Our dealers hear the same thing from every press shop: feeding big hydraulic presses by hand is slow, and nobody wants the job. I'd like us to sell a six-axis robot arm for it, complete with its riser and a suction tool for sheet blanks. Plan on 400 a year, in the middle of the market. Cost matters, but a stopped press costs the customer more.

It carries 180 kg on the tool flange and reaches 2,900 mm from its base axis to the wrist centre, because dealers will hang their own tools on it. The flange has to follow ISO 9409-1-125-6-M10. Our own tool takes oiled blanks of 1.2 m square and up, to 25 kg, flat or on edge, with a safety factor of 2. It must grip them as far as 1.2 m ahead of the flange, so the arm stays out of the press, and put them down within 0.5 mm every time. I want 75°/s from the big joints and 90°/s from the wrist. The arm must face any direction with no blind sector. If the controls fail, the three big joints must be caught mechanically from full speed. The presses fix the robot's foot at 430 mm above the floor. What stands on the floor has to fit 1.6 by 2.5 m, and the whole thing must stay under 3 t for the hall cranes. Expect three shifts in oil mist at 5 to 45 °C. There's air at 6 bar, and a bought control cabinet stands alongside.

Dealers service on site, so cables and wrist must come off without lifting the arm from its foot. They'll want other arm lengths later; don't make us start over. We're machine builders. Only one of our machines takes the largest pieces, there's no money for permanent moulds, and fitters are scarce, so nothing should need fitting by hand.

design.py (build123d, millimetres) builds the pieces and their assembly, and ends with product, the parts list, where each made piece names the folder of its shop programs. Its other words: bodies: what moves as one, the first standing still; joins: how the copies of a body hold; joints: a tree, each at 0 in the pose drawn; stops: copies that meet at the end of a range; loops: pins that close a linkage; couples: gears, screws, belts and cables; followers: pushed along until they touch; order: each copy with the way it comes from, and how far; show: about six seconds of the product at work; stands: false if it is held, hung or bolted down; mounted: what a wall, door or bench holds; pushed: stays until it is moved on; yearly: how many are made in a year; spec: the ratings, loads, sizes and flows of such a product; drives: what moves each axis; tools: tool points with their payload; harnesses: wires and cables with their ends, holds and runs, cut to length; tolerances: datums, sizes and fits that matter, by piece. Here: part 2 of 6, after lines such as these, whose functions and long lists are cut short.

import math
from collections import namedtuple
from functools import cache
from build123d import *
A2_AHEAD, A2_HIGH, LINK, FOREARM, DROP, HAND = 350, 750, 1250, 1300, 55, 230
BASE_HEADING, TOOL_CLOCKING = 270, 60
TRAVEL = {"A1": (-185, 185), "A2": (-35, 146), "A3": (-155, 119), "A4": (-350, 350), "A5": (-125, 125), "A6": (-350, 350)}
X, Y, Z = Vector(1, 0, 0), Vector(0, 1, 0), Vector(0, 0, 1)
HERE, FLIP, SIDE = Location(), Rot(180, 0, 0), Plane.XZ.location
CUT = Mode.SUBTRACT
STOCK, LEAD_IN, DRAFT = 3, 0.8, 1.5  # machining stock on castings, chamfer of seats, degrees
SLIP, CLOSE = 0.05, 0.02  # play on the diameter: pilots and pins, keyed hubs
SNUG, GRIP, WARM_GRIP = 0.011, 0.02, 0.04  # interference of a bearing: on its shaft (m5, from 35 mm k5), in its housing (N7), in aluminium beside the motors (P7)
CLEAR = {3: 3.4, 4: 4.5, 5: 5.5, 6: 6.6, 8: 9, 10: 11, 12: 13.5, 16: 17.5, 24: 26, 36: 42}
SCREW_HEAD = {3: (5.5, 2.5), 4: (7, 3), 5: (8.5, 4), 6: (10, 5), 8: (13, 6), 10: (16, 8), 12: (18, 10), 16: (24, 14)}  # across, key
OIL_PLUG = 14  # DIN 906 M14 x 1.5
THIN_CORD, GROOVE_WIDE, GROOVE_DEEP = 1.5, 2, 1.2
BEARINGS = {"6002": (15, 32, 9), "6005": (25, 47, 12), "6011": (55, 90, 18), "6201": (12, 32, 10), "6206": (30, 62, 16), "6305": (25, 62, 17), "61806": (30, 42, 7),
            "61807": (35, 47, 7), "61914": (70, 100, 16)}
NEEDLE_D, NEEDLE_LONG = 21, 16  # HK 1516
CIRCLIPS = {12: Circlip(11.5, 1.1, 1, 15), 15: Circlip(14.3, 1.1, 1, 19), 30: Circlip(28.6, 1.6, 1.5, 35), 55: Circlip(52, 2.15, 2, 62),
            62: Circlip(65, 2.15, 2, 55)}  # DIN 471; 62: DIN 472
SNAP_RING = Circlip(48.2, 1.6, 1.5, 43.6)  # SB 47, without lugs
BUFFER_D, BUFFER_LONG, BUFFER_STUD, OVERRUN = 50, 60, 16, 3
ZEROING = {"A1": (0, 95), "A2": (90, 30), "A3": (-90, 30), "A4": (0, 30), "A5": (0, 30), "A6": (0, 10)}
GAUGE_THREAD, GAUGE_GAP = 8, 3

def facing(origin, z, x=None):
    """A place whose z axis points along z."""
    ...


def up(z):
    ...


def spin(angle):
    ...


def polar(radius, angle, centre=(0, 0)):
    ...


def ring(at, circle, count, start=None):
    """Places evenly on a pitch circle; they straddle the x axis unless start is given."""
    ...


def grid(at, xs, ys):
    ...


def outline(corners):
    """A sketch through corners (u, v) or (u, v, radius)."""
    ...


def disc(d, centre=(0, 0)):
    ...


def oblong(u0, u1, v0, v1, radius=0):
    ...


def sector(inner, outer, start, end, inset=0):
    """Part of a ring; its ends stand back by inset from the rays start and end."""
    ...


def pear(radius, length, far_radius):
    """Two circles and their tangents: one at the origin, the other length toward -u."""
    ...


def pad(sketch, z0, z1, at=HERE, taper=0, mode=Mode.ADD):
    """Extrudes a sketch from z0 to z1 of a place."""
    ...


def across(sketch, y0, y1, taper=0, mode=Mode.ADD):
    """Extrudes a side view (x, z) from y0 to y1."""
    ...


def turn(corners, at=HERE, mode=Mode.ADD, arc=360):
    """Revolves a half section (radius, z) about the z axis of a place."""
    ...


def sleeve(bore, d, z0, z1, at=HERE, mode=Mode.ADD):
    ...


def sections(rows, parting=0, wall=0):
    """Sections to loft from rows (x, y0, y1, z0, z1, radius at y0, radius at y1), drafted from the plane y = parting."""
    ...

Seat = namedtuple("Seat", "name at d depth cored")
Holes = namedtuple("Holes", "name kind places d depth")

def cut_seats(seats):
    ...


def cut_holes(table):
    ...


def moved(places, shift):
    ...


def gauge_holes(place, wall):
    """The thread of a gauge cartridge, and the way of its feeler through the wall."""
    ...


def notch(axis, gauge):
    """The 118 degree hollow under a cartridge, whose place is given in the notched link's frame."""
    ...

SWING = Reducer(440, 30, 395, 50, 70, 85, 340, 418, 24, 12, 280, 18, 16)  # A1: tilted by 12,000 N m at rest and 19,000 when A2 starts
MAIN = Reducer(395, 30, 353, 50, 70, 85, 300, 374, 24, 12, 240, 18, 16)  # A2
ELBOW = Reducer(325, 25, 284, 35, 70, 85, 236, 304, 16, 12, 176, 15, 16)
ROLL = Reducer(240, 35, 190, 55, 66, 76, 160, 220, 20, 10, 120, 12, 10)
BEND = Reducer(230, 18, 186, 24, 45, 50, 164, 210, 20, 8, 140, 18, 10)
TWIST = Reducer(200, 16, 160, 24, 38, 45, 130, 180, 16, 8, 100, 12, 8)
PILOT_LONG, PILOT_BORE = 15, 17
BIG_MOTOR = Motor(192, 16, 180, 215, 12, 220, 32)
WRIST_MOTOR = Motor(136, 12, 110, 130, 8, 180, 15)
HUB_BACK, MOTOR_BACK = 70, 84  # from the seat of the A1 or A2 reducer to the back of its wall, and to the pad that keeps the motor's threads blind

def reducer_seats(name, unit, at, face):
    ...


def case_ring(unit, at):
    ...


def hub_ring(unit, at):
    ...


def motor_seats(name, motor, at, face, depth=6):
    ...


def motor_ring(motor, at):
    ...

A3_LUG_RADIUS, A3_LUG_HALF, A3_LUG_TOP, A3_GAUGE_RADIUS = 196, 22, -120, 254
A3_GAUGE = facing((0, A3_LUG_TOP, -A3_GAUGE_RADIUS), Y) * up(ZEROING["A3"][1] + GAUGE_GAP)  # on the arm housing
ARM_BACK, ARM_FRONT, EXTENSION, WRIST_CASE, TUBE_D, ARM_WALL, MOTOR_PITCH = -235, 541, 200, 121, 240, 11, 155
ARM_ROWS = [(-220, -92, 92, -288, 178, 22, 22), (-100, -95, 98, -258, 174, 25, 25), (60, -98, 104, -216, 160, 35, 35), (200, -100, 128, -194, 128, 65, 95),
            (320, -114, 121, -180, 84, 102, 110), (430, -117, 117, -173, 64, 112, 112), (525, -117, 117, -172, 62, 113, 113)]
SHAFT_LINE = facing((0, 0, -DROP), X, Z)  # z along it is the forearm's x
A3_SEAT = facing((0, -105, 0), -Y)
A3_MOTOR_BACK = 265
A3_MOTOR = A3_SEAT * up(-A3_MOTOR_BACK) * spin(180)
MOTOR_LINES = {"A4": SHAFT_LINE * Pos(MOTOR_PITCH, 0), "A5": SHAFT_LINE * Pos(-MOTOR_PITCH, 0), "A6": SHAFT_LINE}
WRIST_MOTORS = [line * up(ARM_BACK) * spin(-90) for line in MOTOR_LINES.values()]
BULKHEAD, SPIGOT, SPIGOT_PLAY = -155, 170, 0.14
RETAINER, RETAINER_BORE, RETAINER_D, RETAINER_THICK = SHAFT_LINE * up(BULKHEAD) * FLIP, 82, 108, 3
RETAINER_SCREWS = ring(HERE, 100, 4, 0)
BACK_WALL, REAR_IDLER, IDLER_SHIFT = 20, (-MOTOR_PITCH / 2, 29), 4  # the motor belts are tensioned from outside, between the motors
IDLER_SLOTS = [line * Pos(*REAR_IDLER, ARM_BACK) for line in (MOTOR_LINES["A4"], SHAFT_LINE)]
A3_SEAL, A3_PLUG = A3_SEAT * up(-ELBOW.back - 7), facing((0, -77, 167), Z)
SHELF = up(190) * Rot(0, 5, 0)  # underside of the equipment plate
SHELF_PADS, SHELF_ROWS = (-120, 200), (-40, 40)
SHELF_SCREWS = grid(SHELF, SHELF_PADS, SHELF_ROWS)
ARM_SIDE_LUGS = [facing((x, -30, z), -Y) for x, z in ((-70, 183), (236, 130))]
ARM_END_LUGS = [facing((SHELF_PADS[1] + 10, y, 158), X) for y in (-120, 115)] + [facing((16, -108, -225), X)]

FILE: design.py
ARM_CAP = facing((397, 122, -DROP), Y)
ARM_BOSSES, ARM_LEDGE = [facing((x, 108, -157), Y) for x in (-63, 35)], facing((182, 132, 68), Y)
A3_ENDS, A3_INSET = (-180 - TRAVEL["A3"][0] + OVERRUN, 180 - TRAVEL["A3"][1] - OVERRUN), A3_LUG_HALF + BUFFER_LONG  # where the link's lug stops
A3_BUFFERS = [A3_SEAT * spin(a) * Pos(A3_LUG_RADIUS, way * A3_INSET, 41) * Rot(way * 90, 0, 0) for a, way in zip(A3_ENDS, (1, -1))]
BELT_WINDOWS = [facing((-186, -90, side * 128 - DROP), -Y) for side in (1, -1)]  # to see the motor belts and measure their tension
ARM_DOWEL, ARM_DOWEL_D = Pos(ROLL.circle / 2, 0), 8  # clocks extension, wrist housing and A4 reducer
ARM_DOWEL_LONG, ARM_DOWEL_DEEP = 20, 12


@cache
def arm_outside():
    with BuildPart() as cast:
        loft(sections(ARM_ROWS))
        loft(sections([(x, -100, 100, -296, 186, 14, 14) for x in (ARM_BACK - STOCK, ARM_BACK + 24)])[::10])
        pad(disc(TUBE_D), ARM_FRONT - 34, ARM_FRONT + STOCK, SHAFT_LINE)
        turn([(0, STOCK), (166, STOCK), (170, -105), (0, -105)], A3_SEAT)
        turn([(0, -STOCK), (128, -STOCK), (134, 100), (0, 100)], A3_MOTOR)
        pad(sector(A3_LUG_RADIUS - 8, A3_LUG_RADIUS + 41, *A3_ENDS, A3_INSET), -105, 66, A3_SEAT)
        across(oblong(-16, 16, -A3_GAUGE_RADIUS - 14, -190, 14), A3_GAUGE.position.Y, A3_GAUGE.position.Y - 29)
        turn([(0, STOCK), (52, STOCK), (58, -30), (0, -30)], ARM_CAP)
        turn([(110, 460), (TUBE_D / 2 + 1, 463), (TUBE_D / 2 + 1, 502), (110, 505)], SHAFT_LINE * spin(-118), arc=56)  # name pad
        for place in ARM_BOSSES:
            turn([(0, 0), (15, 0, 3), (19, -14), (0, -14)], place)
        pad(oblong(-56, 56, -19, 19, 12), -26, 0, ARM_LEDGE, taper=5)
        for x in SHELF_PADS:
            pad(oblong(x - 16, x + 16, -58, 58, 8), -60, 0, SHELF)
        pad(outline([(122, -55), (150, -126, 5), (168, -126, 5), (168, 131, 5), (150, 131, 5), (122, 55)]), SHELF_PADS[1] - 10, SHELF_PADS[1] + 10, facing((0, 0, 0), X, Z))
        for place in ARM_SIDE_LUGS:
            pad(oblong(-14, 14, -24, 10, 9), -20, 0, place)
    return cast.part


@cache
def arm_rooms():
    with BuildPart() as cores:
        loft(sections(ARM_ROWS, wall=ARM_WALL))
        for x0, x1 in ((ARM_BACK - 10, ARM_BACK + BACK_WALL), (BULKHEAD - STOCK, BULKHEAD + 22), (ARM_FRONT - 34, ARM_FRONT)):
            pad(disc(700), x0, x1, SHAFT_LINE, mode=CUT)
        turn([(0, 10), (165, 10), (165, -ELBOW.back), (158, -ELBOW.back), (158, -ELBOW.back - 20), (0, -ELBOW.back - 20)], A3_SEAT, CUT)
        for x in SHELF_PADS:
            pad(oblong(x - 16, x + 16, -58, 58, 8), -32, 0, SHELF, mode=CUT)
        pad(disc(ELBOW.pilot - 2 * STOCK), 10, -ELBOW.back - 4, A3_SEAT)
        pad(disc(40), 0, -70, A3_SEAT)
        pad(disc(BIG_MOTOR.pilot - 2 * STOCK), -10, 110, A3_MOTOR)
        pad(disc(SPIGOT - 2 * STOCK), ARM_FRONT - 50, ARM_FRONT + 10, SHAFT_LINE)
        pad(disc(74), -50, 10, ARM_CAP)
        for line in MOTOR_LINES.values():
            pad(disc(WRIST_MOTOR.pilot - 2 * STOCK), ARM_BACK - 10, ARM_BACK + 30, line)
            pad(disc(82 if line is SHAFT_LINE else 26), BULKHEAD - 10, BULKHEAD + 30, line)
    return cores.part


ARM_SEATS = [*reducer_seats("A3", ELBOW, A3_SEAT, 340), Seat("seal face", A3_SEAL, 70, 0, 40), Seat("seal", A3_SEAL, 47, 7, 40),
             *motor_seats("A3", BIG_MOTOR, A3_MOTOR, 270), Seat("cap face", ARM_CAP, 112, 0, 74), Seat("cap", ARM_CAP, 80, 10, 74),
             Seat("front face", SHAFT_LINE * up(ARM_FRONT), TUBE_D + 6, 0, SPIGOT - 2 * STOCK), Seat("spigot", SHAFT_LINE * up(ARM_FRONT), SPIGOT, 8, SPIGOT - 2 * STOCK),
             *(motor_seats(name, WRIST_MOTOR, at, 0, BACK_WALL + 1 if name == "A6" else 6)[1] for name, at in zip(MOTOR_LINES, WRIST_MOTORS)),
             *(Seat(f"{name} bearing {what}", line * up(BULKHEAD) * FLIP, *size) for name, line in MOTOR_LINES.items()
               for what, size in zip(("face", "seat"), ((RETAINER_D + 0.6, 0, 82), (90 - WARM_GRIP, 18, 82)) if name == "A6" else ((50, 0, 26), (32 - GRIP, 9, 26))))]
ARM_HOLES = [Holes("A3 case", "tap", case_ring(ELBOW, A3_SEAT), 12, 28), Holes("A3 motor", "tap", motor_ring(BIG_MOTOR, A3_MOTOR), 12, 27),
             Holes("wrist motors", "tap", [p for at in WRIST_MOTORS for p in motor_ring(WRIST_MOTOR, at)], 8, 23),
             Holes("extension", "tap", case_ring(ROLL, SHAFT_LINE * up(ARM_FRONT)), 10, 23), Holes("equipment plate", "tap", SHELF_SCREWS, 10, 21),
             Holes("buffers", "tap", A3_BUFFERS, 10, BUFFER_STUD + 3), Holes("oil plug", "tap", [A3_PLUG], OIL_PLUG, 32), *gauge_holes(A3_GAUGE, 31),
             Holes("window seats", "spot", BELT_WINDOWS, 50, 5), Holes("belt windows", "drill", BELT_WINDOWS, 44, 14),
             Holes("hold-downs", "drill", ARM_SIDE_LUGS + ARM_END_LUGS, 7, 34), Holes("retainer", "tap", [RETAINER * p for p in RETAINER_SCREWS], 4, 11),
             Holes("ledge", "tap", grid(ARM_LEDGE, (-30, 30), (0,)), 8, 10), Holes("dowel", "ream", [SHAFT_LINE * up(ARM_FRONT) * ARM_DOWEL], ARM_DOWEL_D, ARM_DOWEL_DEEP)]


def idler_slot():
    r = CLEAR[8] / 2
    return oblong(-r, r, -r - IDLER_SHIFT, r + IDLER_SHIFT, r)


def make_arm_housing():
    with BuildPart() as arm:
        add(arm_outside())
        add(arm_rooms(), mode=CUT)
        pad(disc(600), ARM_BACK, ARM_BACK - 10, SHAFT_LINE, mode=CUT)
        for slot in IDLER_SLOTS:
            pad(idler_slot(), 0, BACK_WALL, slot, mode=CUT)
        cut_seats(ARM_SEATS)
        cut_holes(ARM_HOLES)
    return arm.part


RETAINER_HOLES = [Holes("screws", "drill", moved(RETAINER_SCREWS, up(RETAINER_THICK)), CLEAR[4], RETAINER_THICK + 1)]


def make_bearing_retainer():
    with BuildPart() as retainer:
        pad(disc(RETAINER_D), 0, RETAINER_THICK)
        Hole(RETAINER_BORE / 2)
        cut_holes(RETAINER_HOLES)
    return retainer.part


def dowel_holes(long):
    return [Holes("dowel, sliding", "ream", [ARM_DOWEL * FLIP], ARM_DOWEL_D + CLOSE, 10), Holes("dowel, pressed", "ream", [ARM_DOWEL * up(long)], ARM_DOWEL_D, ARM_DOWEL_DEEP)]


EXTENSION_FLANGE = 23
EXTENSION_WAIST = [(97, EXTENSION_FLANGE), (97, 76), (120, 135, 150)]  # its screws go in from the side, and a torque wrench with a bit holder fits under the flare
EXTENSION_ROOM = [(82, 166), (108, 158, 6), (108, 136, 60), (86, 78, 60), (86, 30, 10), (74, 18)]
EXTENSION_HOLES = [Holes("flange", "drill", case_ring(ROLL, FLIP), CLEAR[10], EXTENSION_FLANGE + 1), Holes("wrist", "tap", case_ring(ROLL, up(EXTENSION)), 10, 27),
                   *dowel_holes(EXTENSION)]


def extension_section():
    r, spigot = TUBE_D / 2, (SPIGOT - SPIGOT_PLAY) / 2
    return [(74, -6), (spigot - 1, -6), (spigot, -5), (spigot, 0), (r - 1, 0), (r, 1), (r, EXTENSION_FLANGE), *EXTENSION_WAIST, (r, EXTENSION - 1), (r - 1, EXTENSION),
            (SPIGOT / 2 + 1, EXTENSION), (SPIGOT / 2, EXTENSION - 1), (SPIGOT / 2, EXTENSION - 8), (82, EXTENSION - 8), *EXTENSION_ROOM]


def make_arm_extension():
    with BuildPart() as extension:
        turn(extension_section())
        cut_holes(EXTENSION_HOLES)
    return extension.part


# ---------------------------------------------------------------- wrist
A4_SEAT = SHAFT_LINE * up(ARM_FRONT + EXTENSION + WRIST_CASE)
FORK_ROOT, FORK_GAP, FORK_END, CROTCH = A4_SEAT.position.X + ROLL.face - 6 - FOREARM, 105, 98, -172
# Beside the oil plug, the fork's flat underside stays inside the heads of the wrist screws: A4 turns it to each in turn, for a straight driver or to draw the screw out.
FORK_FLAT, FORK_PAD = 99, 106
# x, belt side y, reducer side y, corner radius on the two sides
FORK_PLAN = [(FORK_ROOT + 14, -98, 98, 95, 95), (-320, -118, 114, 64, 74), (-270, -134, 128, 34, 44), (-190, -135, 140, 16, 22), (-90, -135, 142, 10, 12),
             (10, -135, 142, 8, 9), (110, -135, 142, 8, 9)]
FORK_ROWS = [(x, y0, y1, -FORK_FLAT, FORK_FLAT, *radii) for x, y0, y1, *radii in FORK_PLAN]
BELT_FLOOR, BELT_JOINT, BELT_LID = 120, 145, 200  # along the A5 axis, toward -y
FORK_STOCK, FORK_FACE = 2, outline([(-110, FORK_GAP, 10), (120, FORK_GAP), (120, 60), (-110, 60)])  # the A5 carrier's seat
BELT_CASE, BELT_RIM, FORK_WALL = (93, 284, 62), 18, 16
CROSS_SHAFTS, CROSS_BEARINGS = {"A5": -288, "A6": -218}, (BELT_FLOOR - 70, BELT_FLOOR - 29)
CROSS_CLIP = CROSS_BEARINGS[1] + BEARINGS["6206"][2]
CROSS_LINES = {name: SIDE * Pos(x, 0) for name, x in CROSS_SHAFTS.items()}
ROOT, ROOT_D, ROOT_TURNED = facing((FORK_ROOT, 0, 0), -X, Z), 202, 8
SHAFT_TIP = -182  # far side of the inner shaft's bearing
A5_SEAT, A6_SEAT = facing((0, FORK_GAP - BEND.face, 0), Y), facing((160, 0, 0), X, Z)
A5_RECESS = facing((0, 130, 0), Y)
TRUNNION_SCREWS = ring(SIDE * up(BELT_FLOOR), 102, 6)
BELT_SCREWS = [Pos(*polar(BELT_CASE[0] - BELT_RIM / 2, a)) for a in (-72, -24, 24, 72)] + [
    Pos(x, side * (BELT_CASE[0] - BELT_RIM / 2 + x * (BELT_CASE[0] - BELT_CASE[2]) / BELT_CASE[1])) for x in (-50, -125, -200, -275) for side in (-1, 1)] + [
    Pos(*polar(BELT_CASE[2] - BELT_RIM / 2, a, (-BELT_CASE[1], 0))) for a in (152, 208)]
BELT_DOWELS, BELT_DOWEL_D = grid(HERE, (BELT_CASE[0] - BELT_RIM / 2, BELT_RIM / 2 - BELT_CASE[1] - BELT_CASE[2]), (0,)), 6
# The A6 idler dips its belt clear of the A5 idler's post at every setting; the slides' screws lie outside both belts
WRIST_IDLERS, SLIDE_Y, SLIDE_SHIFT, SLIDE_SCREWS = {"A5": (-95, 20), "A6": (-134, 5)}, -39, 5, grid(HERE, (-9, 9), (0,))
SLIDES = [SIDE * Pos(x, SLIDE_Y, BELT_FLOOR) for x, _ in WRIST_IDLERS.values()]
CROTCH_SIDE = [(CROTCH, 28), polar(110, 125, (CROTCH, 28))]
A5_BUFFERS = [facing((x, 0, side * z), (math.cos(math.radians(35)), 0, side * math.sin(math.radians(35))))
              for x, z in [polar(40, 125, CROTCH_SIDE[0])] for side in (1, -1)]
PLUG_BOSS = [(0, 0), (17, 0, 2), (21, -10), (0, -10)]
FORK_PLUG, A5_GAUGE = facing((-254, 16, -FORK_PAD), -Z), facing((-136, 132, 0), Y)
WRIST_PLATE = Pos(-268, 0, FORK_PAD)
A4_GAUGE = facing((A4_SEAT.position.X + ROLL.nose - FOREARM, 0, 86), X + Z) * up(ZEROING["A4"][1] + GAUGE_GAP)  # it reads the nose of the reducer's case


def belt_case(inset=0, rear_inset=None):
    return pear(BELT_CASE[0] - inset, BELT_CASE[1], BELT_CASE[2] - (rear_inset or inset))


def fork_gap():
    (x0, z0), (x1, z1) = CROTCH_SIDE
    with BuildPart() as gap:
        across(outline([(x0, -z0, 30), (x0, z0, 30), (x1, z1), (140, z1), (140, -z1), (x1, -z1)]), -150, 150)
        pad(outline([(-222, -FORK_GAP, 70), (150, -FORK_GAP), (150, FORK_GAP - FORK_STOCK), (-222, FORK_GAP - FORK_STOCK, 85)]), -150, 150, mode=Mode.INTERSECT)
    return gap.part


@cache
def fork_outside():
    with BuildPart() as cast:
        loft(sections(FORK_ROWS))
        turn([(FORK_END - 14, -150), (FORK_END - 1, -136, 12), (FORK_END + 3, 0), (FORK_END - 1, 150), (200, 150), (200, -150)], SIDE * spin(-89), CUT, 178)
        pad(disc(ROOT_D), -20, STOCK, ROOT)
        pad(belt_case(), 60, BELT_JOINT + STOCK, SIDE)
        turn([(0, 0), (8, 0), (13, -20), (0, -20)], A4_GAUGE)
        pad(oblong(-18, 18, -36, 36, 4), -10, 0, WRIST_PLATE, taper=15)
        across(oblong(-338, -310, -42, 42, 4), 88, 118, taper=5)  # name pad
        turn(PLUG_BOSS, FORK_PLUG)
        add(fork_gap(), mode=CUT)
    return cast.part


@cache
def fork_rooms():
    with BuildPart() as cores:
        loft(sections(FORK_ROWS, wall=FORK_WALL))
        across(outline([(-326, -120), (-266, -120), (-197, -20, 20), (-197, 20, 20), (-266, 120), (-326, 120)]), FORK_WALL - BELT_FLOOR, 150, mode=Mode.INTERSECT)
        pad(belt_case(BELT_RIM), BELT_FLOOR + STOCK, BELT_JOINT + 10, SIDE)
        turn([(0, 10), (28, 10), (28, -34), (80, -38, 15), (86, -142, 25), (28, -172, 8), (13, -173), (13, -200), (0, -200)], ROOT)
        across(oblong(-330, -182, -42, 42, 30), -44, -110, mode=CUT)
        for line in CROSS_LINES.values():
            turn([(0, 16), (23, 16), (29, 22), (29, BELT_FLOOR + 10), (0, BELT_FLOOR + 10)], line)
        across(disc(74), -BELT_FLOOR - 10, 150)
    return cores.part


FORK_SEATS = [Seat("root face", ROOT, 212, 0, 56), Seat("A4 carrier pilot", ROOT, ROLL.hub, 6, 56), Seat("tube bearing", ROOT * up(-6), 62 - GRIP, 17, 56),
              *(Seat(f"{name} cross shaft", line * up(BELT_FLOOR), 62 - GRIP, 70, 58) for name, line in CROSS_LINES.items()),
              Seat("trunnion", SIDE * up(BELT_FLOOR), 80, 16, 74), Seat("screw recess", A5_RECESS * up(12), 166, 12, 74), Seat("round cover", A5_RECESS, 80, 26, 74)]
FORK_HOLES = [Holes("shaft bearing", "ream", [facing((CROTCH, 0, 0), X, Z)], 32 - GRIP, CROTCH - SHAFT_TIP + BEARINGS["6201"][2]),
              Holes("dowels", "ream", [SIDE * up(BELT_JOINT) * p for p in BELT_DOWELS], BELT_DOWEL_D, 10), Holes("slides", "tap", [at * p for at in SLIDES for p in SLIDE_SCREWS], 6, 10),
              Holes("A4 carrier", "tap", hub_ring(ROLL, ROOT * up(-6)), 10, 24), Holes("A5 carrier", "drill", hub_ring(BEND, A5_RECESS), CLEAR[10], 26),
              Holes("belt cover", "tap", [SIDE * up(BELT_JOINT) * p for p in BELT_SCREWS], 6, 15), Holes("trunnion", "tap", TRUNNION_SCREWS, 6, 18),
              Holes("buffers", "tap", A5_BUFFERS, 8, 13),
              Holes("oil plug", "tap", [FORK_PLUG], OIL_PLUG, 28),
              *gauge_holes(A4_GAUGE, 32), *gauge_holes(A5_GAUGE, 31)]
GAUGE_POCKET = oblong(-22, 22, -18, 18, 7)


def make_wrist_fork():
    with BuildPart() as fork:
        add(fork_outside())
        add(fork_rooms(), mode=CUT)
        pad(belt_case(-5), BELT_JOINT, BELT_JOINT + 10, SIDE, mode=CUT)
        pad(belt_case(BELT_RIM + 0.5), BELT_FLOOR, BELT_JOINT, SIDE, mode=CUT)
        pad(FORK_FACE, -110, 110, mode=CUT)
        pad(GAUGE_POCKET, 0, 15, A5_GAUGE, mode=CUT)
        sleeve(ROOT_D, TUBE_D, -ROOT_TURNED, STOCK, ROOT, CUT)
        for line in CROSS_LINES.values():
            pad(disc(CIRCLIPS[62].groove), CROSS_CLIP, CROSS_CLIP + CIRCLIPS[62].wide, line, mode=CUT)
        cut_seats(FORK_SEATS)
        cut_holes(FORK_HOLES)
    return fork.part


def make_wrist_plate():
    with BuildPart() as plate:
        pad(oblong(-13, 13, -30, 30, 2), 0, 0.8)
    return plate.part


LID_HIGH, LID_FLANGE, LID_SEAL = BELT_LID - BELT_JOINT, 14, BELT_RIM - 3
LID_BEARING = up(39) * FLIP  # a sliding seat, so that the cover lifts off
HOSE_CLAMP, LID_PLUG = Pos(-118, 0, LID_HIGH), up(LID_HIGH + 3)
# The dowel near the bearing seat locates the cover; the far one stands in a slot and only keeps it from turning
LID_DOWEL_DEEP, LID_SLOT_WIDE, LID_SLOT_SHIFT = 7, BELT_DOWEL_D + 0.1, 0.5
BELT_COVER_SEATS = [Seat("input shaft bearing", LID_BEARING, 32 + CLOSE, 9, 26)]
BELT_COVER_HOLES = [Holes("screws", "drill", moved(BELT_SCREWS, FLIP), CLEAR[6], LID_FLANGE + 1), Holes("screw pockets", "spot", moved(BELT_SCREWS, up(LID_FLANGE)), 18, 40),
                    Holes("clamp", "tap", [HOSE_CLAMP], 10, 20),
                    Holes("dowel", "ream", [BELT_DOWELS[0] * FLIP], BELT_DOWEL_D + CLOSE, LID_DOWEL_DEEP), Holes("plug", "tap", [LID_PLUG], OIL_PLUG, 12)]


def dowel_slot():
    r = LID_SLOT_WIDE / 2
    return BELT_DOWELS[1] * oblong(-r - LID_SLOT_SHIFT, r + LID_SLOT_SHIFT, -r, r, r)


@cache
def belt_cover_outside():
    with BuildPart() as cast:
        loft([up(z) * belt_case(*insets) for z, *insets in ((-STOCK, 0, 0), (13, 2, 2), (29, 10, 8), (44, 23, 17), (LID_HIGH, 40, 28))])
        pad(oblong(-290, -145, -26, 26, 6), LID_HIGH - 1, LID_PLUG.position.Z, taper=15)  # name pad
        pad(disc(40), LID_HIGH - 1, LID_PLUG.position.Z, taper=15)
    return cast.part


@cache
def belt_cover_rooms():
    with BuildPart() as cores:
        loft([up(-STOCK - 1) * belt_case(BELT_RIM), up(39) * belt_case(34, 25)])
        fillet(cores.edges().group_by(Axis.Z)[-1], 2)
        pad(disc(26), 1, -11, LID_BEARING)
    return cores.part


def make_belt_cover():
    with BuildPart() as cover:
        add(belt_cover_outside())
        add(belt_cover_rooms(), mode=CUT)
        split(bisect_by=Plane.XY)
        pad((belt_case(LID_SEAL - GROOVE_WIDE / 2) - belt_case(LID_SEAL + GROOVE_WIDE / 2)).face(), 0, GROOVE_DEEP, mode=CUT)
        pad(dowel_slot(), 0, LID_DOWEL_DEEP, mode=CUT)
        cut_seats(BELT_COVER_SEATS)
        cut_holes(BELT_COVER_HOLES)
    return cover.part


def make_cover_seal():
    with BuildPart() as cord:
        sweep(SIDE * disc(THIN_CORD, (BELT_CASE[0] - LID_SEAL, 0)), belt_case(LID_SEAL).outer_wire())
    return cord.part


HEAD_D, HEAD_SIDE, SUPPORT_DEEP = 234, SIDE * up(100), 27  # the support bearing lies behind a shaft seal
FLANGE_D, HOLDER_THICK = 196, 10
A6_GAUGE = facing((HAND - 19, -FLANGE_D / 2, 0), -Y) * up(ZEROING["A6"][1] + GAUGE_GAP)
HOLDER_SCREWS, HOLDER_SEAT = grid(HERE, (-70, -58), (0,)), A6_GAUGE * Pos(-64, 0, -HOLDER_THICK)
A5_NOTCH = notch("A5", A5_GAUGE)
HEAD_PLUG = facing((-4 - HEAD_D / 2, -10, 0), -X)
HEAD_SEATS = [*reducer_seats("A5", BEND, A5_SEAT, HEAD_D + 3), *reducer_seats("A6", TWIST, A6_SEAT, TWIST.flange + 8),
              Seat("bearing face", HEAD_SIDE, 140, 0, 92), Seat("support bearing", HEAD_SIDE, 100, SUPPORT_DEEP, 92)]
HEAD_HOLES = [Holes("A5 case", "tap", case_ring(BEND, A5_SEAT), 8, 19), Holes("A6 case", "tap", case_ring(TWIST, A6_SEAT), 8, 17),
              Holes("oil plug", "tap", [HEAD_PLUG], OIL_PLUG, 24), A5_NOTCH,
              Holes("holder seat", "spot", [HOLDER_SEAT], 36, STOCK), Holes("gauge holder", "tap", [A6_GAUGE * p * up(-HOLDER_THICK) for p in HOLDER_SCREWS], 5, 12)]


@cache
def head_outside():
    r, top = HEAD_D / 2, A5_SEAT.position.Y
    with BuildPart() as cast:
        turn([(0, STOCK), (TWIST.flange / 2, STOCK), (TWIST.flange / 2 - 1, -160), (0, -160)], A6_SEAT)
        pad(disc(HEAD_D + 6), STOCK, 60, A5_SEAT, mode=CUT)
        turn([(0, -top - STOCK), (r, -top - STOCK), (r, 62, 90), (64, 100 + STOCK), (0, 100 + STOCK)], SIDE)
        x, y, _ = A5_NOTCH.places[0].position
        pad(outline([(5 - r, 14), (x - 10, 44, 10), (x - 10, y, 3), (x + 10, y, 3), (x + 10, top - 3, 3), (5 - r, top - 3)]), -10, 10)
        pad(oblong(-14, 14, -10, 10, 4), -6, 2, HOLDER_SEAT, taper=8)
        turn(PLUG_BOSS, HEAD_PLUG)
    return cast.part

@cache
def head_rooms():
    top, mouth = A5_SEAT.position.Y, BEND.pilot / 2 - STOCK
    with BuildPart() as cores:
        turn([(0, -top - 10), (mouth, -top - 10), (mouth, -26), (100, -18, 8), (100, 50, 60), (62, 79), (60, 67), (46, 67), (46, 110), (0, 110)], SIDE)
        turn([(0, 10), (TWIST.pilot / 2 - STOCK, 10), (TWIST.pilot / 2 - STOCK, -TWIST.back - 4, 3), (36, -TWIST.back - 4, 5), (36, -130), (0, -130)], A6_SEAT)
    return cores.part


def make_swivel_head():
    with BuildPart() as head:
        add(head_outside())
        add(head_rooms(), mode=CUT)
        cut_seats(HEAD_SEATS)
        cut_holes(HEAD_HOLES)
    return head.part


HOLDER_HOLES = [Holes("screws", "drill", HOLDER_SCREWS, CLEAR[5], HOLDER_THICK + 1), Holes("gauge", "tap", [HERE], GAUGE_THREAD, HOLDER_THICK + 3)]


def make_gauge_holder():
    with BuildPart() as holder:
        pad(oblong(-77, 11, -9, 9, 6), -HOLDER_THICK, 0)
        cut_holes(HOLDER_HOLES)
    return holder.part


A4_NIPPLE, A4_PLUG = spin(-126) * facing((TUBE_D / 2, 0, 92), X), spin(54) * facing((TUBE_D / 2, 0, 60), X)  # grease goes in at the one and out at the other
WRIST_CASE_HOLES = [Holes("screws", "drill", case_ring(ROLL, FLIP) + case_ring(ROLL, up(WRIST_CASE)), CLEAR[10], WRIST_CASE / 2 + 2),
                    Holes("grease nipple", "tap", [A4_NIPPLE], 12, 33), Holes("oil plug", "tap", [A4_PLUG], OIL_PLUG, 34), *dowel_holes(WRIST_CASE)]
WRIST_SEAM = (TUBE_D - 1.6, 40, 41.5)  # d, from, to
WRIST_CASE_ROOM = [(92, WRIST_CASE - PILOT_BORE), (90, 12, 12), (39, 12)]


def wrist_housing_section():
    r, spigot, pilot = TUBE_D / 2, (SPIGOT - SPIGOT_PLAY) / 2, ROLL.pilot / 2
    return [(39, 4), (42.5, 4), (42.5, -5), (43.5, -6), (spigot - 1, -6), (spigot, -5), (spigot, 0), (r - 1, 0), (r, 1), (r, WRIST_CASE - 1), (r - 1, WRIST_CASE),
            (pilot + 1, WRIST_CASE), (pilot, WRIST_CASE - 1), (pilot, WRIST_CASE - PILOT_BORE), *WRIST_CASE_ROOM]


def make_wrist_housing():
    with BuildPart() as housing:
        turn(wrist_housing_section())
        sleeve(WRIST_SEAM[0], TUBE_D + 1, *WRIST_SEAM[1:], mode=CUT)
        cut_holes(WRIST_CASE_HOLES)
    return housing.part


# Its pilot centres the A4 reducer, and a diamond pin only clocks it. The pin is pressed in with its lands toward the two screws beside it
DIAMOND_D, DIAMOND_LAND, DIAMOND_FLANK, DIAMOND_SHANK = ARM_DOWEL_D + CLOSE - SLIP, 1.6, 30, ARM_DOWEL_DEEP - 1


def make_diamond_pin():
    shank, head, slope = (ARM_DOWEL_D + GRIP) / 2, DIAMOND_D / 2, math.tan(math.radians(DIAMOND_FLANK))
    apex = math.sqrt(head ** 2 - (DIAMOND_LAND / 2) ** 2) + DIAMOND_LAND / 2 / slope
    relief = outline([(0, -apex), (DIAMOND_D, -apex), (DIAMOND_D, apex), (0, apex), (apex * slope, 0)])
    with BuildPart() as pin:
        turn([(0, 0), (shank - 0.5, 0), (shank, 0.5), (shank, DIAMOND_SHANK), (head, DIAMOND_SHANK), (head, ARM_DOWEL_LONG - LEAD_IN),
              (head - LEAD_IN, ARM_DOWEL_LONG), (0, ARM_DOWEL_LONG)])
        for angle in (0, 180):
            pad(relief, DIAMOND_SHANK, ARM_DOWEL_LONG, spin(angle), mode=CUT)
    return pin.part


ROUND_COVER_HOLES = [Holes("screws", "drill", hub_ring(BEND, up(3)), CLEAR[10], 4)]


def round_cover_section():
    r = (80 - SLIP) / 2
    return [(0, -30), (r - 1, -30), (r, -29), (r, 0), (82, 0), (82, 3), (58, 3), (58, 11), (57, 12), (42, 12), (40, 14), (0, 14)]


def make_round_cover():
    """Centres the A5 carrier in the fork's thin arm."""
    with BuildPart() as cover:
        turn(round_cover_section())
        cut_holes(ROUND_COVER_HOLES)
    return cover.part


TRUNNION_FLANGE, TRUNNION_NOSE = 6, 57
TRUNNION_HOLES = [Holes("screws", "drill", ring(up(BELT_FLOOR + TRUNNION_FLANGE), 102, 6), CLEAR[6], TRUNNION_FLANGE + 1)]
TRUNNION_BORE, TRUNNION_SEAT = BEARINGS["6005"][1] - GRIP, [((BEARINGS["61914"][0] + SNUG) / 2, z) for z in (73, 89)]


def trunnion_section():
    nose, top, r, seat = TRUNNION_NOSE, BELT_FLOOR + TRUNNION_FLANGE, (80 - SLIP) / 2, TRUNNION_BORE / 2
    return [(24, nose), (33, nose), (34, nose + 1), (34, 71), *TRUNNION_SEAT, (r - 1, 89), (r, 91), (r, BELT_FLOOR), (59, BELT_FLOOR), (59, top - 0.5),
            (58.5, top), (24, top), (seat, top - 0.5), (seat, top - 12), (21, top - 12), (21, nose + 12), (seat, nose + 12), (seat, nose + 0.5)]


def make_trunnion():
    """Carries the head's support bearing outside and the hollow A6 shaft inside."""
    with BuildPart() as trunnion:
        turn(trunnion_section())
        cut_holes(TRUNNION_HOLES)
    return trunnion.part


# ISO 9409-1-125-6-M10: rim 160 h8, recess 80 H7, dowel 10 H7. z = 0 is the tool face.
TOOL_FACE = facing((0, 0, 0), X, Z)
FLANGE_THICK = HAND - A6_SEAT.position.X - TWIST.face
TOOL_SCREWS, TOOL_DOWEL = ring(HERE, 125, 6), Pos(*polar(62.5, TOOL_CLOCKING))
FLANGE_SCREWS = hub_ring(TWIST, up(-10))
FLANGE_HOLES = [Holes("head pockets", "spot", FLANGE_SCREWS, 14, 11), Holes("carrier screws", "drill", hub_ring(TWIST, HERE), CLEAR[8], FLANGE_THICK + 1),
                Holes("tool screws", "tap", TOOL_SCREWS, 10, 17), Holes("dowel", "ream", [TOOL_DOWEL], 10, 12),
                notch("A6", (Pos(HAND, 0, 0) * Rot(-TOOL_CLOCKING, 0, 0) * TOOL_FACE).inverse() * A6_GAUGE)]


def flange_section():
    back, hub, r = -FLANGE_THICK - 5, TWIST.hub / 2, FLANGE_D / 2
    return [(0, -8), (40, -8), (40, -1), (41, 0), (79, 0), (80, -1), (80, -8), (r - 1, -8), (r, -9), (r, back + 1), (r - 1, back),
            (hub + 1, back), (hub, back + 1), (hub, -FLANGE_THICK), (0, -FLANGE_THICK)]


def make_tool_flange():
    with BuildPart() as flange:
        turn(flange_section())
        cut_holes(FLANGE_HOLES)
    return flange.part


# ---------------------------------------------------------------- wrist drive train
GEAR_MODULE, GEAR_TEETH, GEAR_TOE, GEAR_BACK, SHIM = 2.5, 20, 18, 40, 1  # toe and back from the apex; a shim behind each gear sets its mesh
BACKLASH = 0.3
# A gear on a tube has its seat and keyway in a long hub behind the teeth, and a seal for the shaft that passes through it.
HOLLOW_BORE, HOLLOW_STEP, HOLLOW_SEAT, HOLLOW_BACK = 17, 27, 33, TRUNNION_NOSE - SHIM
PULLEY_WIDE, BELT_WIDE, BELT_THICK, BELT_PITCH, REAR_TEETH, WRIST_TEETH = 24, 20, 2, 5, 48, 32
REAR_PULLEYS, WRIST_PULLEYS = {"A4": -173, "A5": -198}, {"A5": 170, "A6": 144}  # middle planes
KEY_LONG, GEAR_KEY, HOLLOW_KEY = 20, (GEAR_TOE + GEAR_BACK) / 2, (HOLLOW_SEAT + HOLLOW_BACK) / 2
APEX = {name: FOREARM + x for name, x in CROSS_SHAFTS.items()}
# Every coupling that slides is a greased involute spline, so that the wrist comes off as a unit and the arm may grow with heat. With half of its
# 16 teeth bearing, the smallest takes 12 MPa at A6's peak and 17 at a brake stop. On the 15 mm shafts a ground pilot behind the teeth centres the joint.
SPLINE_MODULE, PRESSURE_ANGLE, SPLINE_PLAY, RUN_OUT, RUN_OUT_RADIUS = 0.8, 20, 0.04, 10, 1.5
SPLINE_LONG, PILOT_DEEP, PLUGGED, END_PLAY = 18, 16, 35, 0.4  # of the 15 mm shafts; each socket is END_PLAY deeper than its shaft goes in
COUPLINGS, ENGAGED, SOCKET_DEEP, BELL_D = {"A4": 670, "A5": 659, "A6": 622}, 22, 24, 65
MOTOR_SOCKET_END, TUBE_START = ARM_BACK + 3 - PLUGGED, {axis: z - PULLEY_WIDE / 2 for axis, z in REAR_PULLEYS.items()}
# The A5 tube's two bearings lie between the floor of a recess in the A4 tube and a snap ring
TUBE_BEARINGS = TUBE_START["A4"] + 3
TUBE_SHOULDER = TUBE_BEARINGS + 2 * BEARINGS["61807"][2]
PINION_BEARING, TIP_BEARING, INPUT_BEARING = COUPLINGS["A4"] + SOCKET_DEEP + 1, FOREARM + SHAFT_TIP - BEARINGS["6201"][2], WRIST_PULLEYS["A5"] + PULLEY_WIDE / 2 + 1
INPUT_START, SLEEVE_END = BEND.back - 2 - A5_SEAT.position.Y - PLUGGED, WRIST_PULLEYS["A6"] + PULLEY_WIDE / 2
SET_SCREW, SET_SCREW_LONG = 5, 6  # in each wheel, square to its key
IDLER_D, IDLER_WIDE, SLIDE_THICK = 32, 22, 6
Toothing = namedtuple("Toothing", "teeth root minor pitch tip")


def toothing(d):
    """The largest spline that passes a bore of d; minor is its hub's bore."""
    teeth = int(d / SPLINE_MODULE - 2.25)
    return Toothing(teeth, SPLINE_MODULE * (teeth - 2.5), round(SPLINE_MODULE * (teeth - 1.9), 1), SPLINE_MODULE * teeth, SPLINE_MODULE * (teeth + 2))


def splined_start(z, d=15, long=SPLINE_LONG):
    return toothing(d).tip, z + long + RUN_OUT


# steps: (d, up to z), with GROUND on fitting seats; spline: (d, the end that it starts at, length); recess: the end, then (d, depth) of each step;
# clips: the face that each circlip holds, and the side that it lies on; race: where a needle bearing starts to run on it, hardened;
# snap: the face that a snap ring in its recess holds
Shaft = namedtuple("Shaft", "stock bore start steps keys spline recess clips race snap", defaults=((), None, None, (), None, None))
GROUND = True


def stub(axis):
    steps = [splined_start(MOTOR_SOCKET_END), (15, REAR_PULLEYS[axis] + PULLEY_WIDE / 2, GROUND), (20, BULKHEAD), (15 + SNUG, BULKHEAD + 12, GROUND)]
    return Shaft(20, 0, MOTOR_SOCKET_END, steps, [REAR_PULLEYS[axis]], (15, -1, SPLINE_LONG), clips=[(BULKHEAD + BEARINGS["6002"][2], 1)])


# Between their end bearings the drive shafts of A4, A5 and A6 whirl at 8,400, 7,600 and 3,700 rpm; they run at 2,820, 3,100 and 2,550 at most.
# A needle bearing in the A6 sleeve holds the A5 input shaft beside its pulley, so that the belt is tensioned with the cover off; the cover's bearing then shares the pull.
SHAFTS = {"A4 tube": Shaft(60, 45, TUBE_START["A4"], [(55 + SNUG, BULKHEAD + BEARINGS["6011"][2], GROUND), (60, BULKHEAD + 60), (toothing(55).tip, COUPLINGS["A4"] + ENGAGED)],
                           [REAR_PULLEYS["A4"] + 1], (55, 1, ENGAGED), (-1, (47 - GRIP, TUBE_SHOULDER - TUBE_START["A4"])), [(BULKHEAD, -1)], snap=TUBE_BEARINGS),
          "A5 tube": Shaft(40, 28, TUBE_START["A5"], [(35 + SNUG, TUBE_SHOULDER, GROUND), (40, COUPLINGS["A5"] + ENGAGED)], [REAR_PULLEYS["A5"]]),
          "A6 shaft": Shaft(25, 0, MOTOR_SOCKET_END, [splined_start(MOTOR_SOCKET_END), (15, MOTOR_SOCKET_END + PLUGGED + END_PLAY, GROUND), (25, COUPLINGS["A6"] + PLUGGED)],
                            spline=(15, -1, SPLINE_LONG), recess=(1, (15 + CLOSE, PILOT_DEEP), (toothing(15).minor, PLUGGED + 10))),  # with room for the broach's chips
          "A5 pinion": Shaft(32, HOLLOW_BORE, COUPLINGS["A5"], [splined_start(COUPLINGS["A5"], 30, ENGAGED), (30 + SNUG, PINION_BEARING + BEARINGS["61806"][2], GROUND),
                                                                (32, FOREARM + FORK_ROOT + 6), (25 + SNUG, APEX["A5"] - HOLLOW_SEAT, GROUND)],
                             [APEX["A5"] - HOLLOW_KEY], (30, -1, ENGAGED), (-1, (NEEDLE_D - GRIP, NEEDLE_LONG)), [(PINION_BEARING, -1)]),
          "A6 pinion": Shaft(16, 0, COUPLINGS["A6"], [splined_start(COUPLINGS["A6"]), (15, TIP_BEARING, GROUND), (12 + SNUG, FOREARM + SHAFT_TIP + 2.4, GROUND)],
                             [APEX["A6"] - GEAR_KEY], (15, -1, SPLINE_LONG), clips=[(APEX["A6"] - GEAR_BACK - SHIM, -1), (FOREARM + SHAFT_TIP, 1)], race=COUPLINGS["A5"]),
          "A4 stub": stub("A4"), "A5 stub": stub("A5"),
          "A5 input": Shaft(16, 0, INPUT_START, [splined_start(INPUT_START), (15, INPUT_BEARING, GROUND), (12 + SNUG, INPUT_BEARING + BEARINGS["6201"][2], GROUND)],
                            [WRIST_PULLEYS["A5"]], (15, -1, SPLINE_LONG), race=SLEEVE_END - NEEDLE_LONG),
          "A6 sleeve": Shaft(32, HOLLOW_BORE, HOLLOW_SEAT, [(25 + SNUG, BELT_FLOOR + TRUNNION_FLANGE, GROUND), (30, SLEEVE_END, GROUND)], [HOLLOW_KEY, WRIST_PULLEYS["A6"]],
                             recess=(1, (NEEDLE_D - GRIP, NEEDLE_LONG)))}
SOCKETED = {"A5 tube": (30, 0, SOCKET_DEEP), "A6 shaft": (15, PILOT_DEEP, PLUGGED + END_PLAY)}  # the spline that is broached in its front end, between two depths


def spline_flanks(d, thinner=0):
    """Root, pitch and tip point of every flank, once round; a tooth lies on +x, and the tips reach to the floor of the hub's gaps."""
    size, angle = toothing(d), math.radians(PRESSURE_ANGLE)
    rolled = [(dia / 2, math.acos(min(1, size.pitch * math.cos(angle) / dia))) for dia in (size.root, size.pitch, size.tip + 0.3)]
    half = [(r, math.degrees((math.pi * SPLINE_MODULE / 2 - thinner) / size.pitch + math.tan(angle) - angle - math.tan(a) + a)) for r, a in rolled]
    return [[polar(r, 360 * k / size.teeth - side * a) for r, a in half[::side]] for k in range(size.teeth) for side in (1, -1)]


def spline_face(d, thinner=0):
    flanks = spline_flanks(d, thinner)
    return Face(Wire([edge for flank, after in zip(flanks, flanks[1:] + flanks[:1]) for edge in (Edge.make_three_point_arc(*flank), Edge.make_line(flank[2], after[0]))]))


def splined_bore(d, mouth, floor, pilot=PILOT_DEEP):
    pad(disc(d + CLOSE), mouth, mouth + math.copysign(pilot, floor - mouth), mode=CUT)
    pad(disc(toothing(d).minor), mouth, floor, mode=CUT)
    pad(spline_face(d), mouth, floor, mode=CUT)


def key_size(d):
    """Width, height and depth of the seat: DIN 6885-1 on 15 mm shafts; the larger ones share one low size of DIN 6885-3, for the tubes' sake, and their hubs are ordered to suit."""
    return (5, 5, 3) if d < 20 else (6, 4, 2.2)


def keyway_top(d):
    _, high, deep = key_size(d)
    return d / 2 - deep + high + 0.2


def cut_keyseat(d, z):
    wide, _, deep = key_size(d)
    pad(oblong(-KEY_LONG / 2, KEY_LONG / 2, -wide / 2, wide / 2, wide / 2), d / 2 - deep, d, facing((0, 0, z), X, Z), mode=CUT)


def keyed_bore(d, z0, z1):
    half = key_size(d)[0] / 2
    pad(disc(d + CLOSE), z0, z1, mode=CUT)
    pad(oblong(0, keyway_top(d), -half, half), z0, z1, mode=CUT)


def key_at(line, d, z):
    return line * facing((d / 2 - key_size(d)[2], 0, z), X, Z)


@cache
def make_key(d):
    wide, high, _ = key_size(d)
    with BuildPart() as key:
        with BuildSketch():
            SlotOverall(KEY_LONG - 0.1, wide - 0.02)
        extrude(amount=high)
    return key.part


def shaft_end(shaft, side, depth=0):
    """The height at a depth from the start (-1) or the end (1)."""
    return (shaft.start if side < 0 else shaft.steps[-1][1]) - side * depth


def size_at(shaft, z):
    return round(next(d for d, to, *_ in shaft.steps if z < to))


def shaft_section(name):
    """Half section of a shaft, without its grooves; ends and steps have a lead-in."""
    shaft, outer, inner = SHAFTS[name], [], {}
    radii, heights = [0, *(step[0] / 2 for step in shaft.steps), 0], [shaft.start, *(step[1] for step in shaft.steps)]
    for before, r, after, z0, z1 in zip(radii, radii[1:], radii[2:], heights, heights[1:]):
        outer += [(max(r - 0.3, before), z0), (r, z0 + 0.3)] if r > before else [(r, z0)]
        outer += [(r, z1 - 0.3), (r - 0.3, z1)] if r > after else [(r, z1)]
    for side in (-1, 1):
        bores = shaft.recess[1:] if shaft.recess and shaft.recess[0] == side else ()
        corners = [(bores[0][0] / 2 + 0.5, 0), (bores[0][0] / 2, 0.5)] if bores else [(shaft.bore / 2, 0)]
        for (d, depth), (below, _) in zip(bores, [*bores[1:], (shaft.bore, 0)]):
            corners += [(d / 2, depth), (below / 2, depth)]
        inner[side] = [(r, shaft_end(shaft, side, depth)) for r, depth in corners]
    return inner[-1][::-1] + outer + inner[1]


def key_seats(name):
    """The shaft's diameter at each of its keys, and the key's middle."""
    return [(size_at(SHAFTS[name], z), z) for z in SHAFTS[name].keys]


def run_out(shaft):
    """Diameter and ends of the neck behind a spline, where the hob runs out."""
    d, side, long = shaft.spline
    return round(toothing(d).root - 0.1, 1), *sorted(shaft_end(shaft, side, depth) for depth in (long, long + RUN_OUT))


def plain_shaft(name):
    shaft = SHAFTS[name]
    with BuildPart() as bar:
        turn(shaft_section(name))
        for seat in key_seats(name):
            cut_keyseat(*seat)
        for z, side in shaft.clips:
            clip = CIRCLIPS[size_at(shaft, z)]
            sleeve(clip.groove, shaft.stock + 1, z, z + side * clip.wide, mode=CUT)
        if shaft.snap:
            pad(disc(SNAP_RING.groove), shaft.snap, shaft.snap - SNAP_RING.wide, mode=CUT)
        if shaft.spline:
            (d, side, long), (neck, z0, z1) = shaft.spline, run_out(shaft)
            turn([(d, z0), (d, z1), (neck / 2, z1, RUN_OUT_RADIUS), (neck / 2, z0, RUN_OUT_RADIUS)], mode=CUT)
            pad((disc(d + 2) - spline_face(d, SPLINE_PLAY)).face(), shaft_end(shaft, side), shaft_end(shaft, side, long + 2), mode=CUT)
        if name in SOCKETED:
            d, *depths = SOCKETED[name]
            pad(spline_face(d), *(shaft_end(shaft, 1, depth) for depth in depths), mode=CUT)
    return bar.part


def make_a5_pinion_tube():
    return plain_shaft("A5 pinion")


def make_a6_pinion_shaft():
    return plain_shaft("A6 pinion")


def make_a4_tube():
    return plain_shaft("A4 tube")


def make_a5_tube():
    return plain_shaft("A5 tube")


def make_a6_shaft():
    return plain_shaft("A6 shaft")


def make_a4_stub_shaft():
    return plain_shaft("A4 stub")


def make_a5_stub_shaft():
    return plain_shaft("A5 stub")


def make_a5_input_shaft():
    return plain_shaft("A5 input")


def make_a6_sleeve():
    return plain_shaft("A6 sleeve")


def cross_shaft_section(axis):
    seat, end = WRIST_PULLEYS[axis] - PULLEY_WIDE / 2, WRIST_PULLEYS[axis] + PULLEY_WIDE / 2
    back, r = GEAR_BACK + SHIM, (BEARINGS["6206"][0] + SNUG) / 2
    return [(0, GEAR_TOE), (7, GEAR_TOE), (7.5, GEAR_TOE + 0.5), (7.5, back), (r - 0.5, back), (r, back + 0.5), (r, CROSS_BEARINGS[0] + 16),
            (18, CROSS_BEARINGS[0] + 16), (18, CROSS_BEARINGS[1]), (r, CROSS_BEARINGS[1]), (r, seat - 0.5), (r - 0.5, seat), (12.5, seat), (12.5, end - 0.5), (12, end), (0, end)]


def cross_shaft(axis):
    with BuildPart() as shaft:
        turn(cross_shaft_section(axis))
        cut_keyseat(15, GEAR_KEY)
        cut_keyseat(25, WRIST_PULLEYS[axis])
    return shaft.part


def make_a5_cross_shaft():
    return cross_shaft("A5")


def make_a6_cross_shaft():
    return cross_shaft("A6")


def hub_thread(teeth, bore):
    """The set screw's hole in a mitre gear or a pulley."""
    r, z = (19, HOLLOW_KEY if bore > HOLLOW_BORE else GEAR_BACK - 6) if teeth == GEAR_TEETH else (pulley_radius(teeth), 0)
    return Holes("set screw", "tap", [facing((0, r, z), Y)], SET_SCREW, r - bore / 2)


def wheel_bore(teeth, bore, z0, z1):
    thread = hub_thread(teeth, bore)
    keyed_bore(bore, z0, z1)
    pad(disc(thread.d), -thread.depth - 1, 0, thread.places[0], mode=CUT)


@cache
def make_mitre_gear(bore):
    """Straight mitre gear with its apex at the origin and a tooth on +x."""
    m, r, slant = GEAR_MODULE, GEAR_MODULE * GEAR_TEETH / 2, math.sqrt(0.5)
    tip, root = (r + m * slant, r - m * slant), (r - 1.6 * m * slant, r + 1.6 * m * slant)
    toe = GEAR_TOE / tip[1]
    seat, back = (HOLLOW_SEAT, HOLLOW_BACK) if bore > HOLLOW_BORE else (0, GEAR_BACK)
    half = [(h * m, w * m + BACKLASH / 4) for h, w in ((-1.25, 0.5), (0, math.pi / 4), (1.3, 1.56))]  # of a gap: height on the back cone, half width
    with BuildPart() as gear:
        turn([(0, GEAR_TOE), (tip[0] * toe, GEAR_TOE), tip, root, (19, root[1]), (19, back), (0, back)])
        ends = []
        for size in (0.6, 1.1):
            left, right = ([Vector(r + h * slant, side * w, r - h * slant) * size for h, w in half] for side in (1, -1))
            ends.append(Wire([Edge.make_three_point_arc(*left), Edge.make_line(left[2], right[2]), Edge.make_three_point_arc(*right[::-1]), Edge.make_line(right[0], left[0])]))
        gap = Solid.make_loft(ends, ruled=True)
        add([spin(360 * (k + 0.5) / GEAR_TEETH) * gap for k in range(GEAR_TEETH)], mode=CUT)
        wheel_bore(GEAR_TEETH, bore, seat, back)
        if seat:
            pad(disc(HOLLOW_BORE - 1), 0, HOLLOW_STEP, mode=CUT)
            pad(disc(bore - SLIP), HOLLOW_STEP, seat, mode=CUT)
    return gear.part


def pulley_radius(teeth):
    return teeth * BELT_PITCH / math.pi / 2 - 0.57  # HTD 5M


@cache
def make_pulley(teeth, bore, flanged):
    """One pulley of each pair has flanges; the belt slides onto the other."""
    r, half = pulley_radius(teeth), PULLEY_WIDE / 2
    with BuildPart() as pulley:
        with BuildSketch():
            Circle(r)
            with PolarLocations(r - 0.5, teeth):
                Circle(1.6, mode=CUT)
        extrude(amount=half, both=True)
        for side in (-1, 1) if flanged else ():
            pad(disc(2 * r + 5), side * (half - 1.5), side * half)
        wheel_bore(teeth, bore, -half, half)
    return pulley.part


def belt_line(radius, span, idler, bend):
    """Round pulleys at the origin and span toward -u, and under an idler on the upper run."""
    far, centre = Vector(-span, 0), Vector(*idler)
    a, b = (math.degrees(math.atan2(v.Y, v.X) + side * math.acos((radius + bend) / v.length)) for v, side in ((centre, -1), (centre - far, 1)))
    arcs = [[polar(r, angle, at) for angle in angles] for r, at, angles in ((radius, (0, 0), (-90, 0, a)), (-bend, idler, (a, 90, b)), (radius, (-span, 0), (b, 180, 270)))]
    return Face(Wire([edge for arc, after in zip(arcs, arcs[1:] + arcs[:1]) for edge in (Edge.make_three_point_arc(*arc), Edge.make_line(arc[2], after[0]))]))


@cache
def make_belt(teeth, span, idler):
    """Its back without the teeth"""
    r, bend = pulley_radius(teeth) + SLIP / 2, (IDLER_D + SLIP) / 2
    with BuildPart() as belt:
        pad(belt_line(r + BELT_THICK, span, idler, bend), -BELT_WIDE / 2, BELT_WIDE / 2)
        pad(belt_line(r, span, idler, bend + BELT_THICK), -BELT_WIDE / 2, BELT_WIDE / 2, mode=CUT)
    return belt.part


IDLER_THREAD = Holes("idler", "tap", [FLIP], 8, 18)


@cache
def make_idler(high, studded):
    """A roller on its post, drawn as one piece"""
    low, top, r = high - IDLER_WIDE / 2, high + IDLER_WIDE / 2, IDLER_D / 2
    foot = [(0, -SLIDE_THICK + 0.5), (3, -SLIDE_THICK + 0.5), (3, 0), (6, 0)] if studded else [(0, IDLER_THREAD.depth), (4, IDLER_THREAD.depth), (4, 0), (14, 0), (14, 4), (6, 4)]
    with BuildPart() as idler:
        turn([*foot, (6, low), (r, low, 0.5), (r, top, 0.5), (0, top)])
    return idler.part


SLIDE_HOLES = [Holes("idlers", "tap", [Pos(0, y - SLIDE_Y, SLIDE_THICK) for _, y in WRIST_IDLERS.values()], 6, SLIDE_THICK + 2)]


def make_idler_slide():
    with BuildPart() as slide:
        with BuildSketch():
            add(oblong(-18, 18, -SLIDE_SHIFT - 9, WRIST_IDLERS["A5"][1] - SLIDE_Y + 12, 4))
            with Locations(SLIDE_SCREWS):
                SlotCenterToCenter(2 * SLIDE_SHIFT, CLEAR[6], 90, mode=CUT)
        extrude(amount=SLIDE_THICK)
        cut_holes(SLIDE_HOLES)
    return slide.part


@cache
def make_bearing_ring(number, outer):
    """The outer ring carries the balls and the two seals, which lie below the faces."""
    bore, d, wide = BEARINGS[number]
    race, rim = (round(bore + share * (d - bore), 1) for share in (0.32, 0.72))
    with BuildPart() as bearing:
        sleeve(*((rim, d) if outer else (bore, race)), 0, wide)
        if outer:
            sleeve(race + 0.1, rim, 0.3, wide - 0.3)
    return bearing.part


@cache
def make_circlip(d):
    clip = CIRCLIPS[d]
    eye = (clip.rim + d) / 4 + (clip.rim - d) / 8
    with BuildPart() as circlip:
        pad(sector(*sorted((clip.groove / 2, clip.rim / 2)), 20, 340), 0, clip.thick)
        for angle in (-20, 20):
            pad(disc(abs(clip.rim - d) * 0.7, polar(eye, angle)), 0, clip.thick)
            pad(disc(abs(clip.rim - d) * 0.3, polar(eye, angle)), 0, clip.thick, mode=CUT)
    return circlip.part


def make_snap_ring():
    with BuildPart() as snap_ring:
        pad(sector(SNAP_RING.rim / 2, SNAP_RING.groove / 2, 10, 350), 0, SNAP_RING.thick)
    return snap_ring.part


@cache
def make_seal(bore, d, wide):
    """A radial shaft seal, open toward +z."""
    wall = min(2, (d - bore) / 6)
    with BuildPart() as seal:
        turn([(bore / 2, 0), (d / 2, 0), (d / 2, wide), (d / 2 - wall, wide), (d / 2 - wall, wall), (bore / 2 + wall, wall), (bore / 2 + wall, wide - 1), (bore / 2, wide - 1)])
    return seal.part


@cache
def make_o_ring(bore, cord):
    with BuildPart() as seal:
        Torus((bore + cord) / 2, cord / 2)
    return seal.part


def cut_groove(d, z, wide=GROOVE_WIDE, deep=GROOVE_DEEP):
    sleeve(d - 2 * deep, d + 1, z - wide / 2, z + wide / 2, mode=CUT)


# ---------------------------------------------------------------- reducers
# A1 to A3 run in oil; the wrist's reducers and mitre gears are packed with grease.
RING_PINS, SUN_TEETH, PLANET_TEETH = 46, 17, 82
MAIN_RATIO = 1 + RING_PINS * PLANET_TEETH / SUN_TEETH
WRIST_RATIOS = {"A4": 169, "A5": 169, "A6": 83}
Inside = namedtuple("Inside", "module throw pin eccentric motor_back")
INSIDE = {SWING: Inside(1.75, 2.25, 9, 52, MOTOR_BACK), MAIN: Inside(1.5, 2, 8, 46, MOTOR_BACK), ELBOW: Inside(1.25, 1.5, 6, 38, A3_MOTOR_BACK)}
CRANK_D, ROLL_GROOVE = 24, ROLL.face - 3


def level(unit, share):
    """A height in a reducer, as a share of its case's length from the motor end."""
    return round(-unit.back + share * (unit.back + unit.nose))


def crank_circle(unit):
    return INSIDE[unit].module * (SUN_TEETH + PLANET_TEETH)


def nose_radius(unit):
    return unit.circle / 2 - SCREW_HEAD[unit.screw][0] / 2 - 1.5


def oil_drain(unit):
    """Between the outer main bearing and the seal, at the bottom of the oil."""
    return Holes("oil drain", "tap", [facing((0, -nose_radius(unit), unit.nose - 18), -Y)], OIL_PLUG, 10)


def case_outside(unit):
    r, nose = (unit.pilot - SLIP) / 2, nose_radius(unit)
    return [(r - 6.5, -unit.back), (r - 6.5, -PILOT_LONG), (r - 1, -PILOT_LONG), (r, 1 - PILOT_LONG), (r, 0), (unit.flange / 2 - 1, 0), (unit.flange / 2, 1),
            (unit.flange / 2, unit.thick), (nose, unit.thick), (nose, unit.nose)]
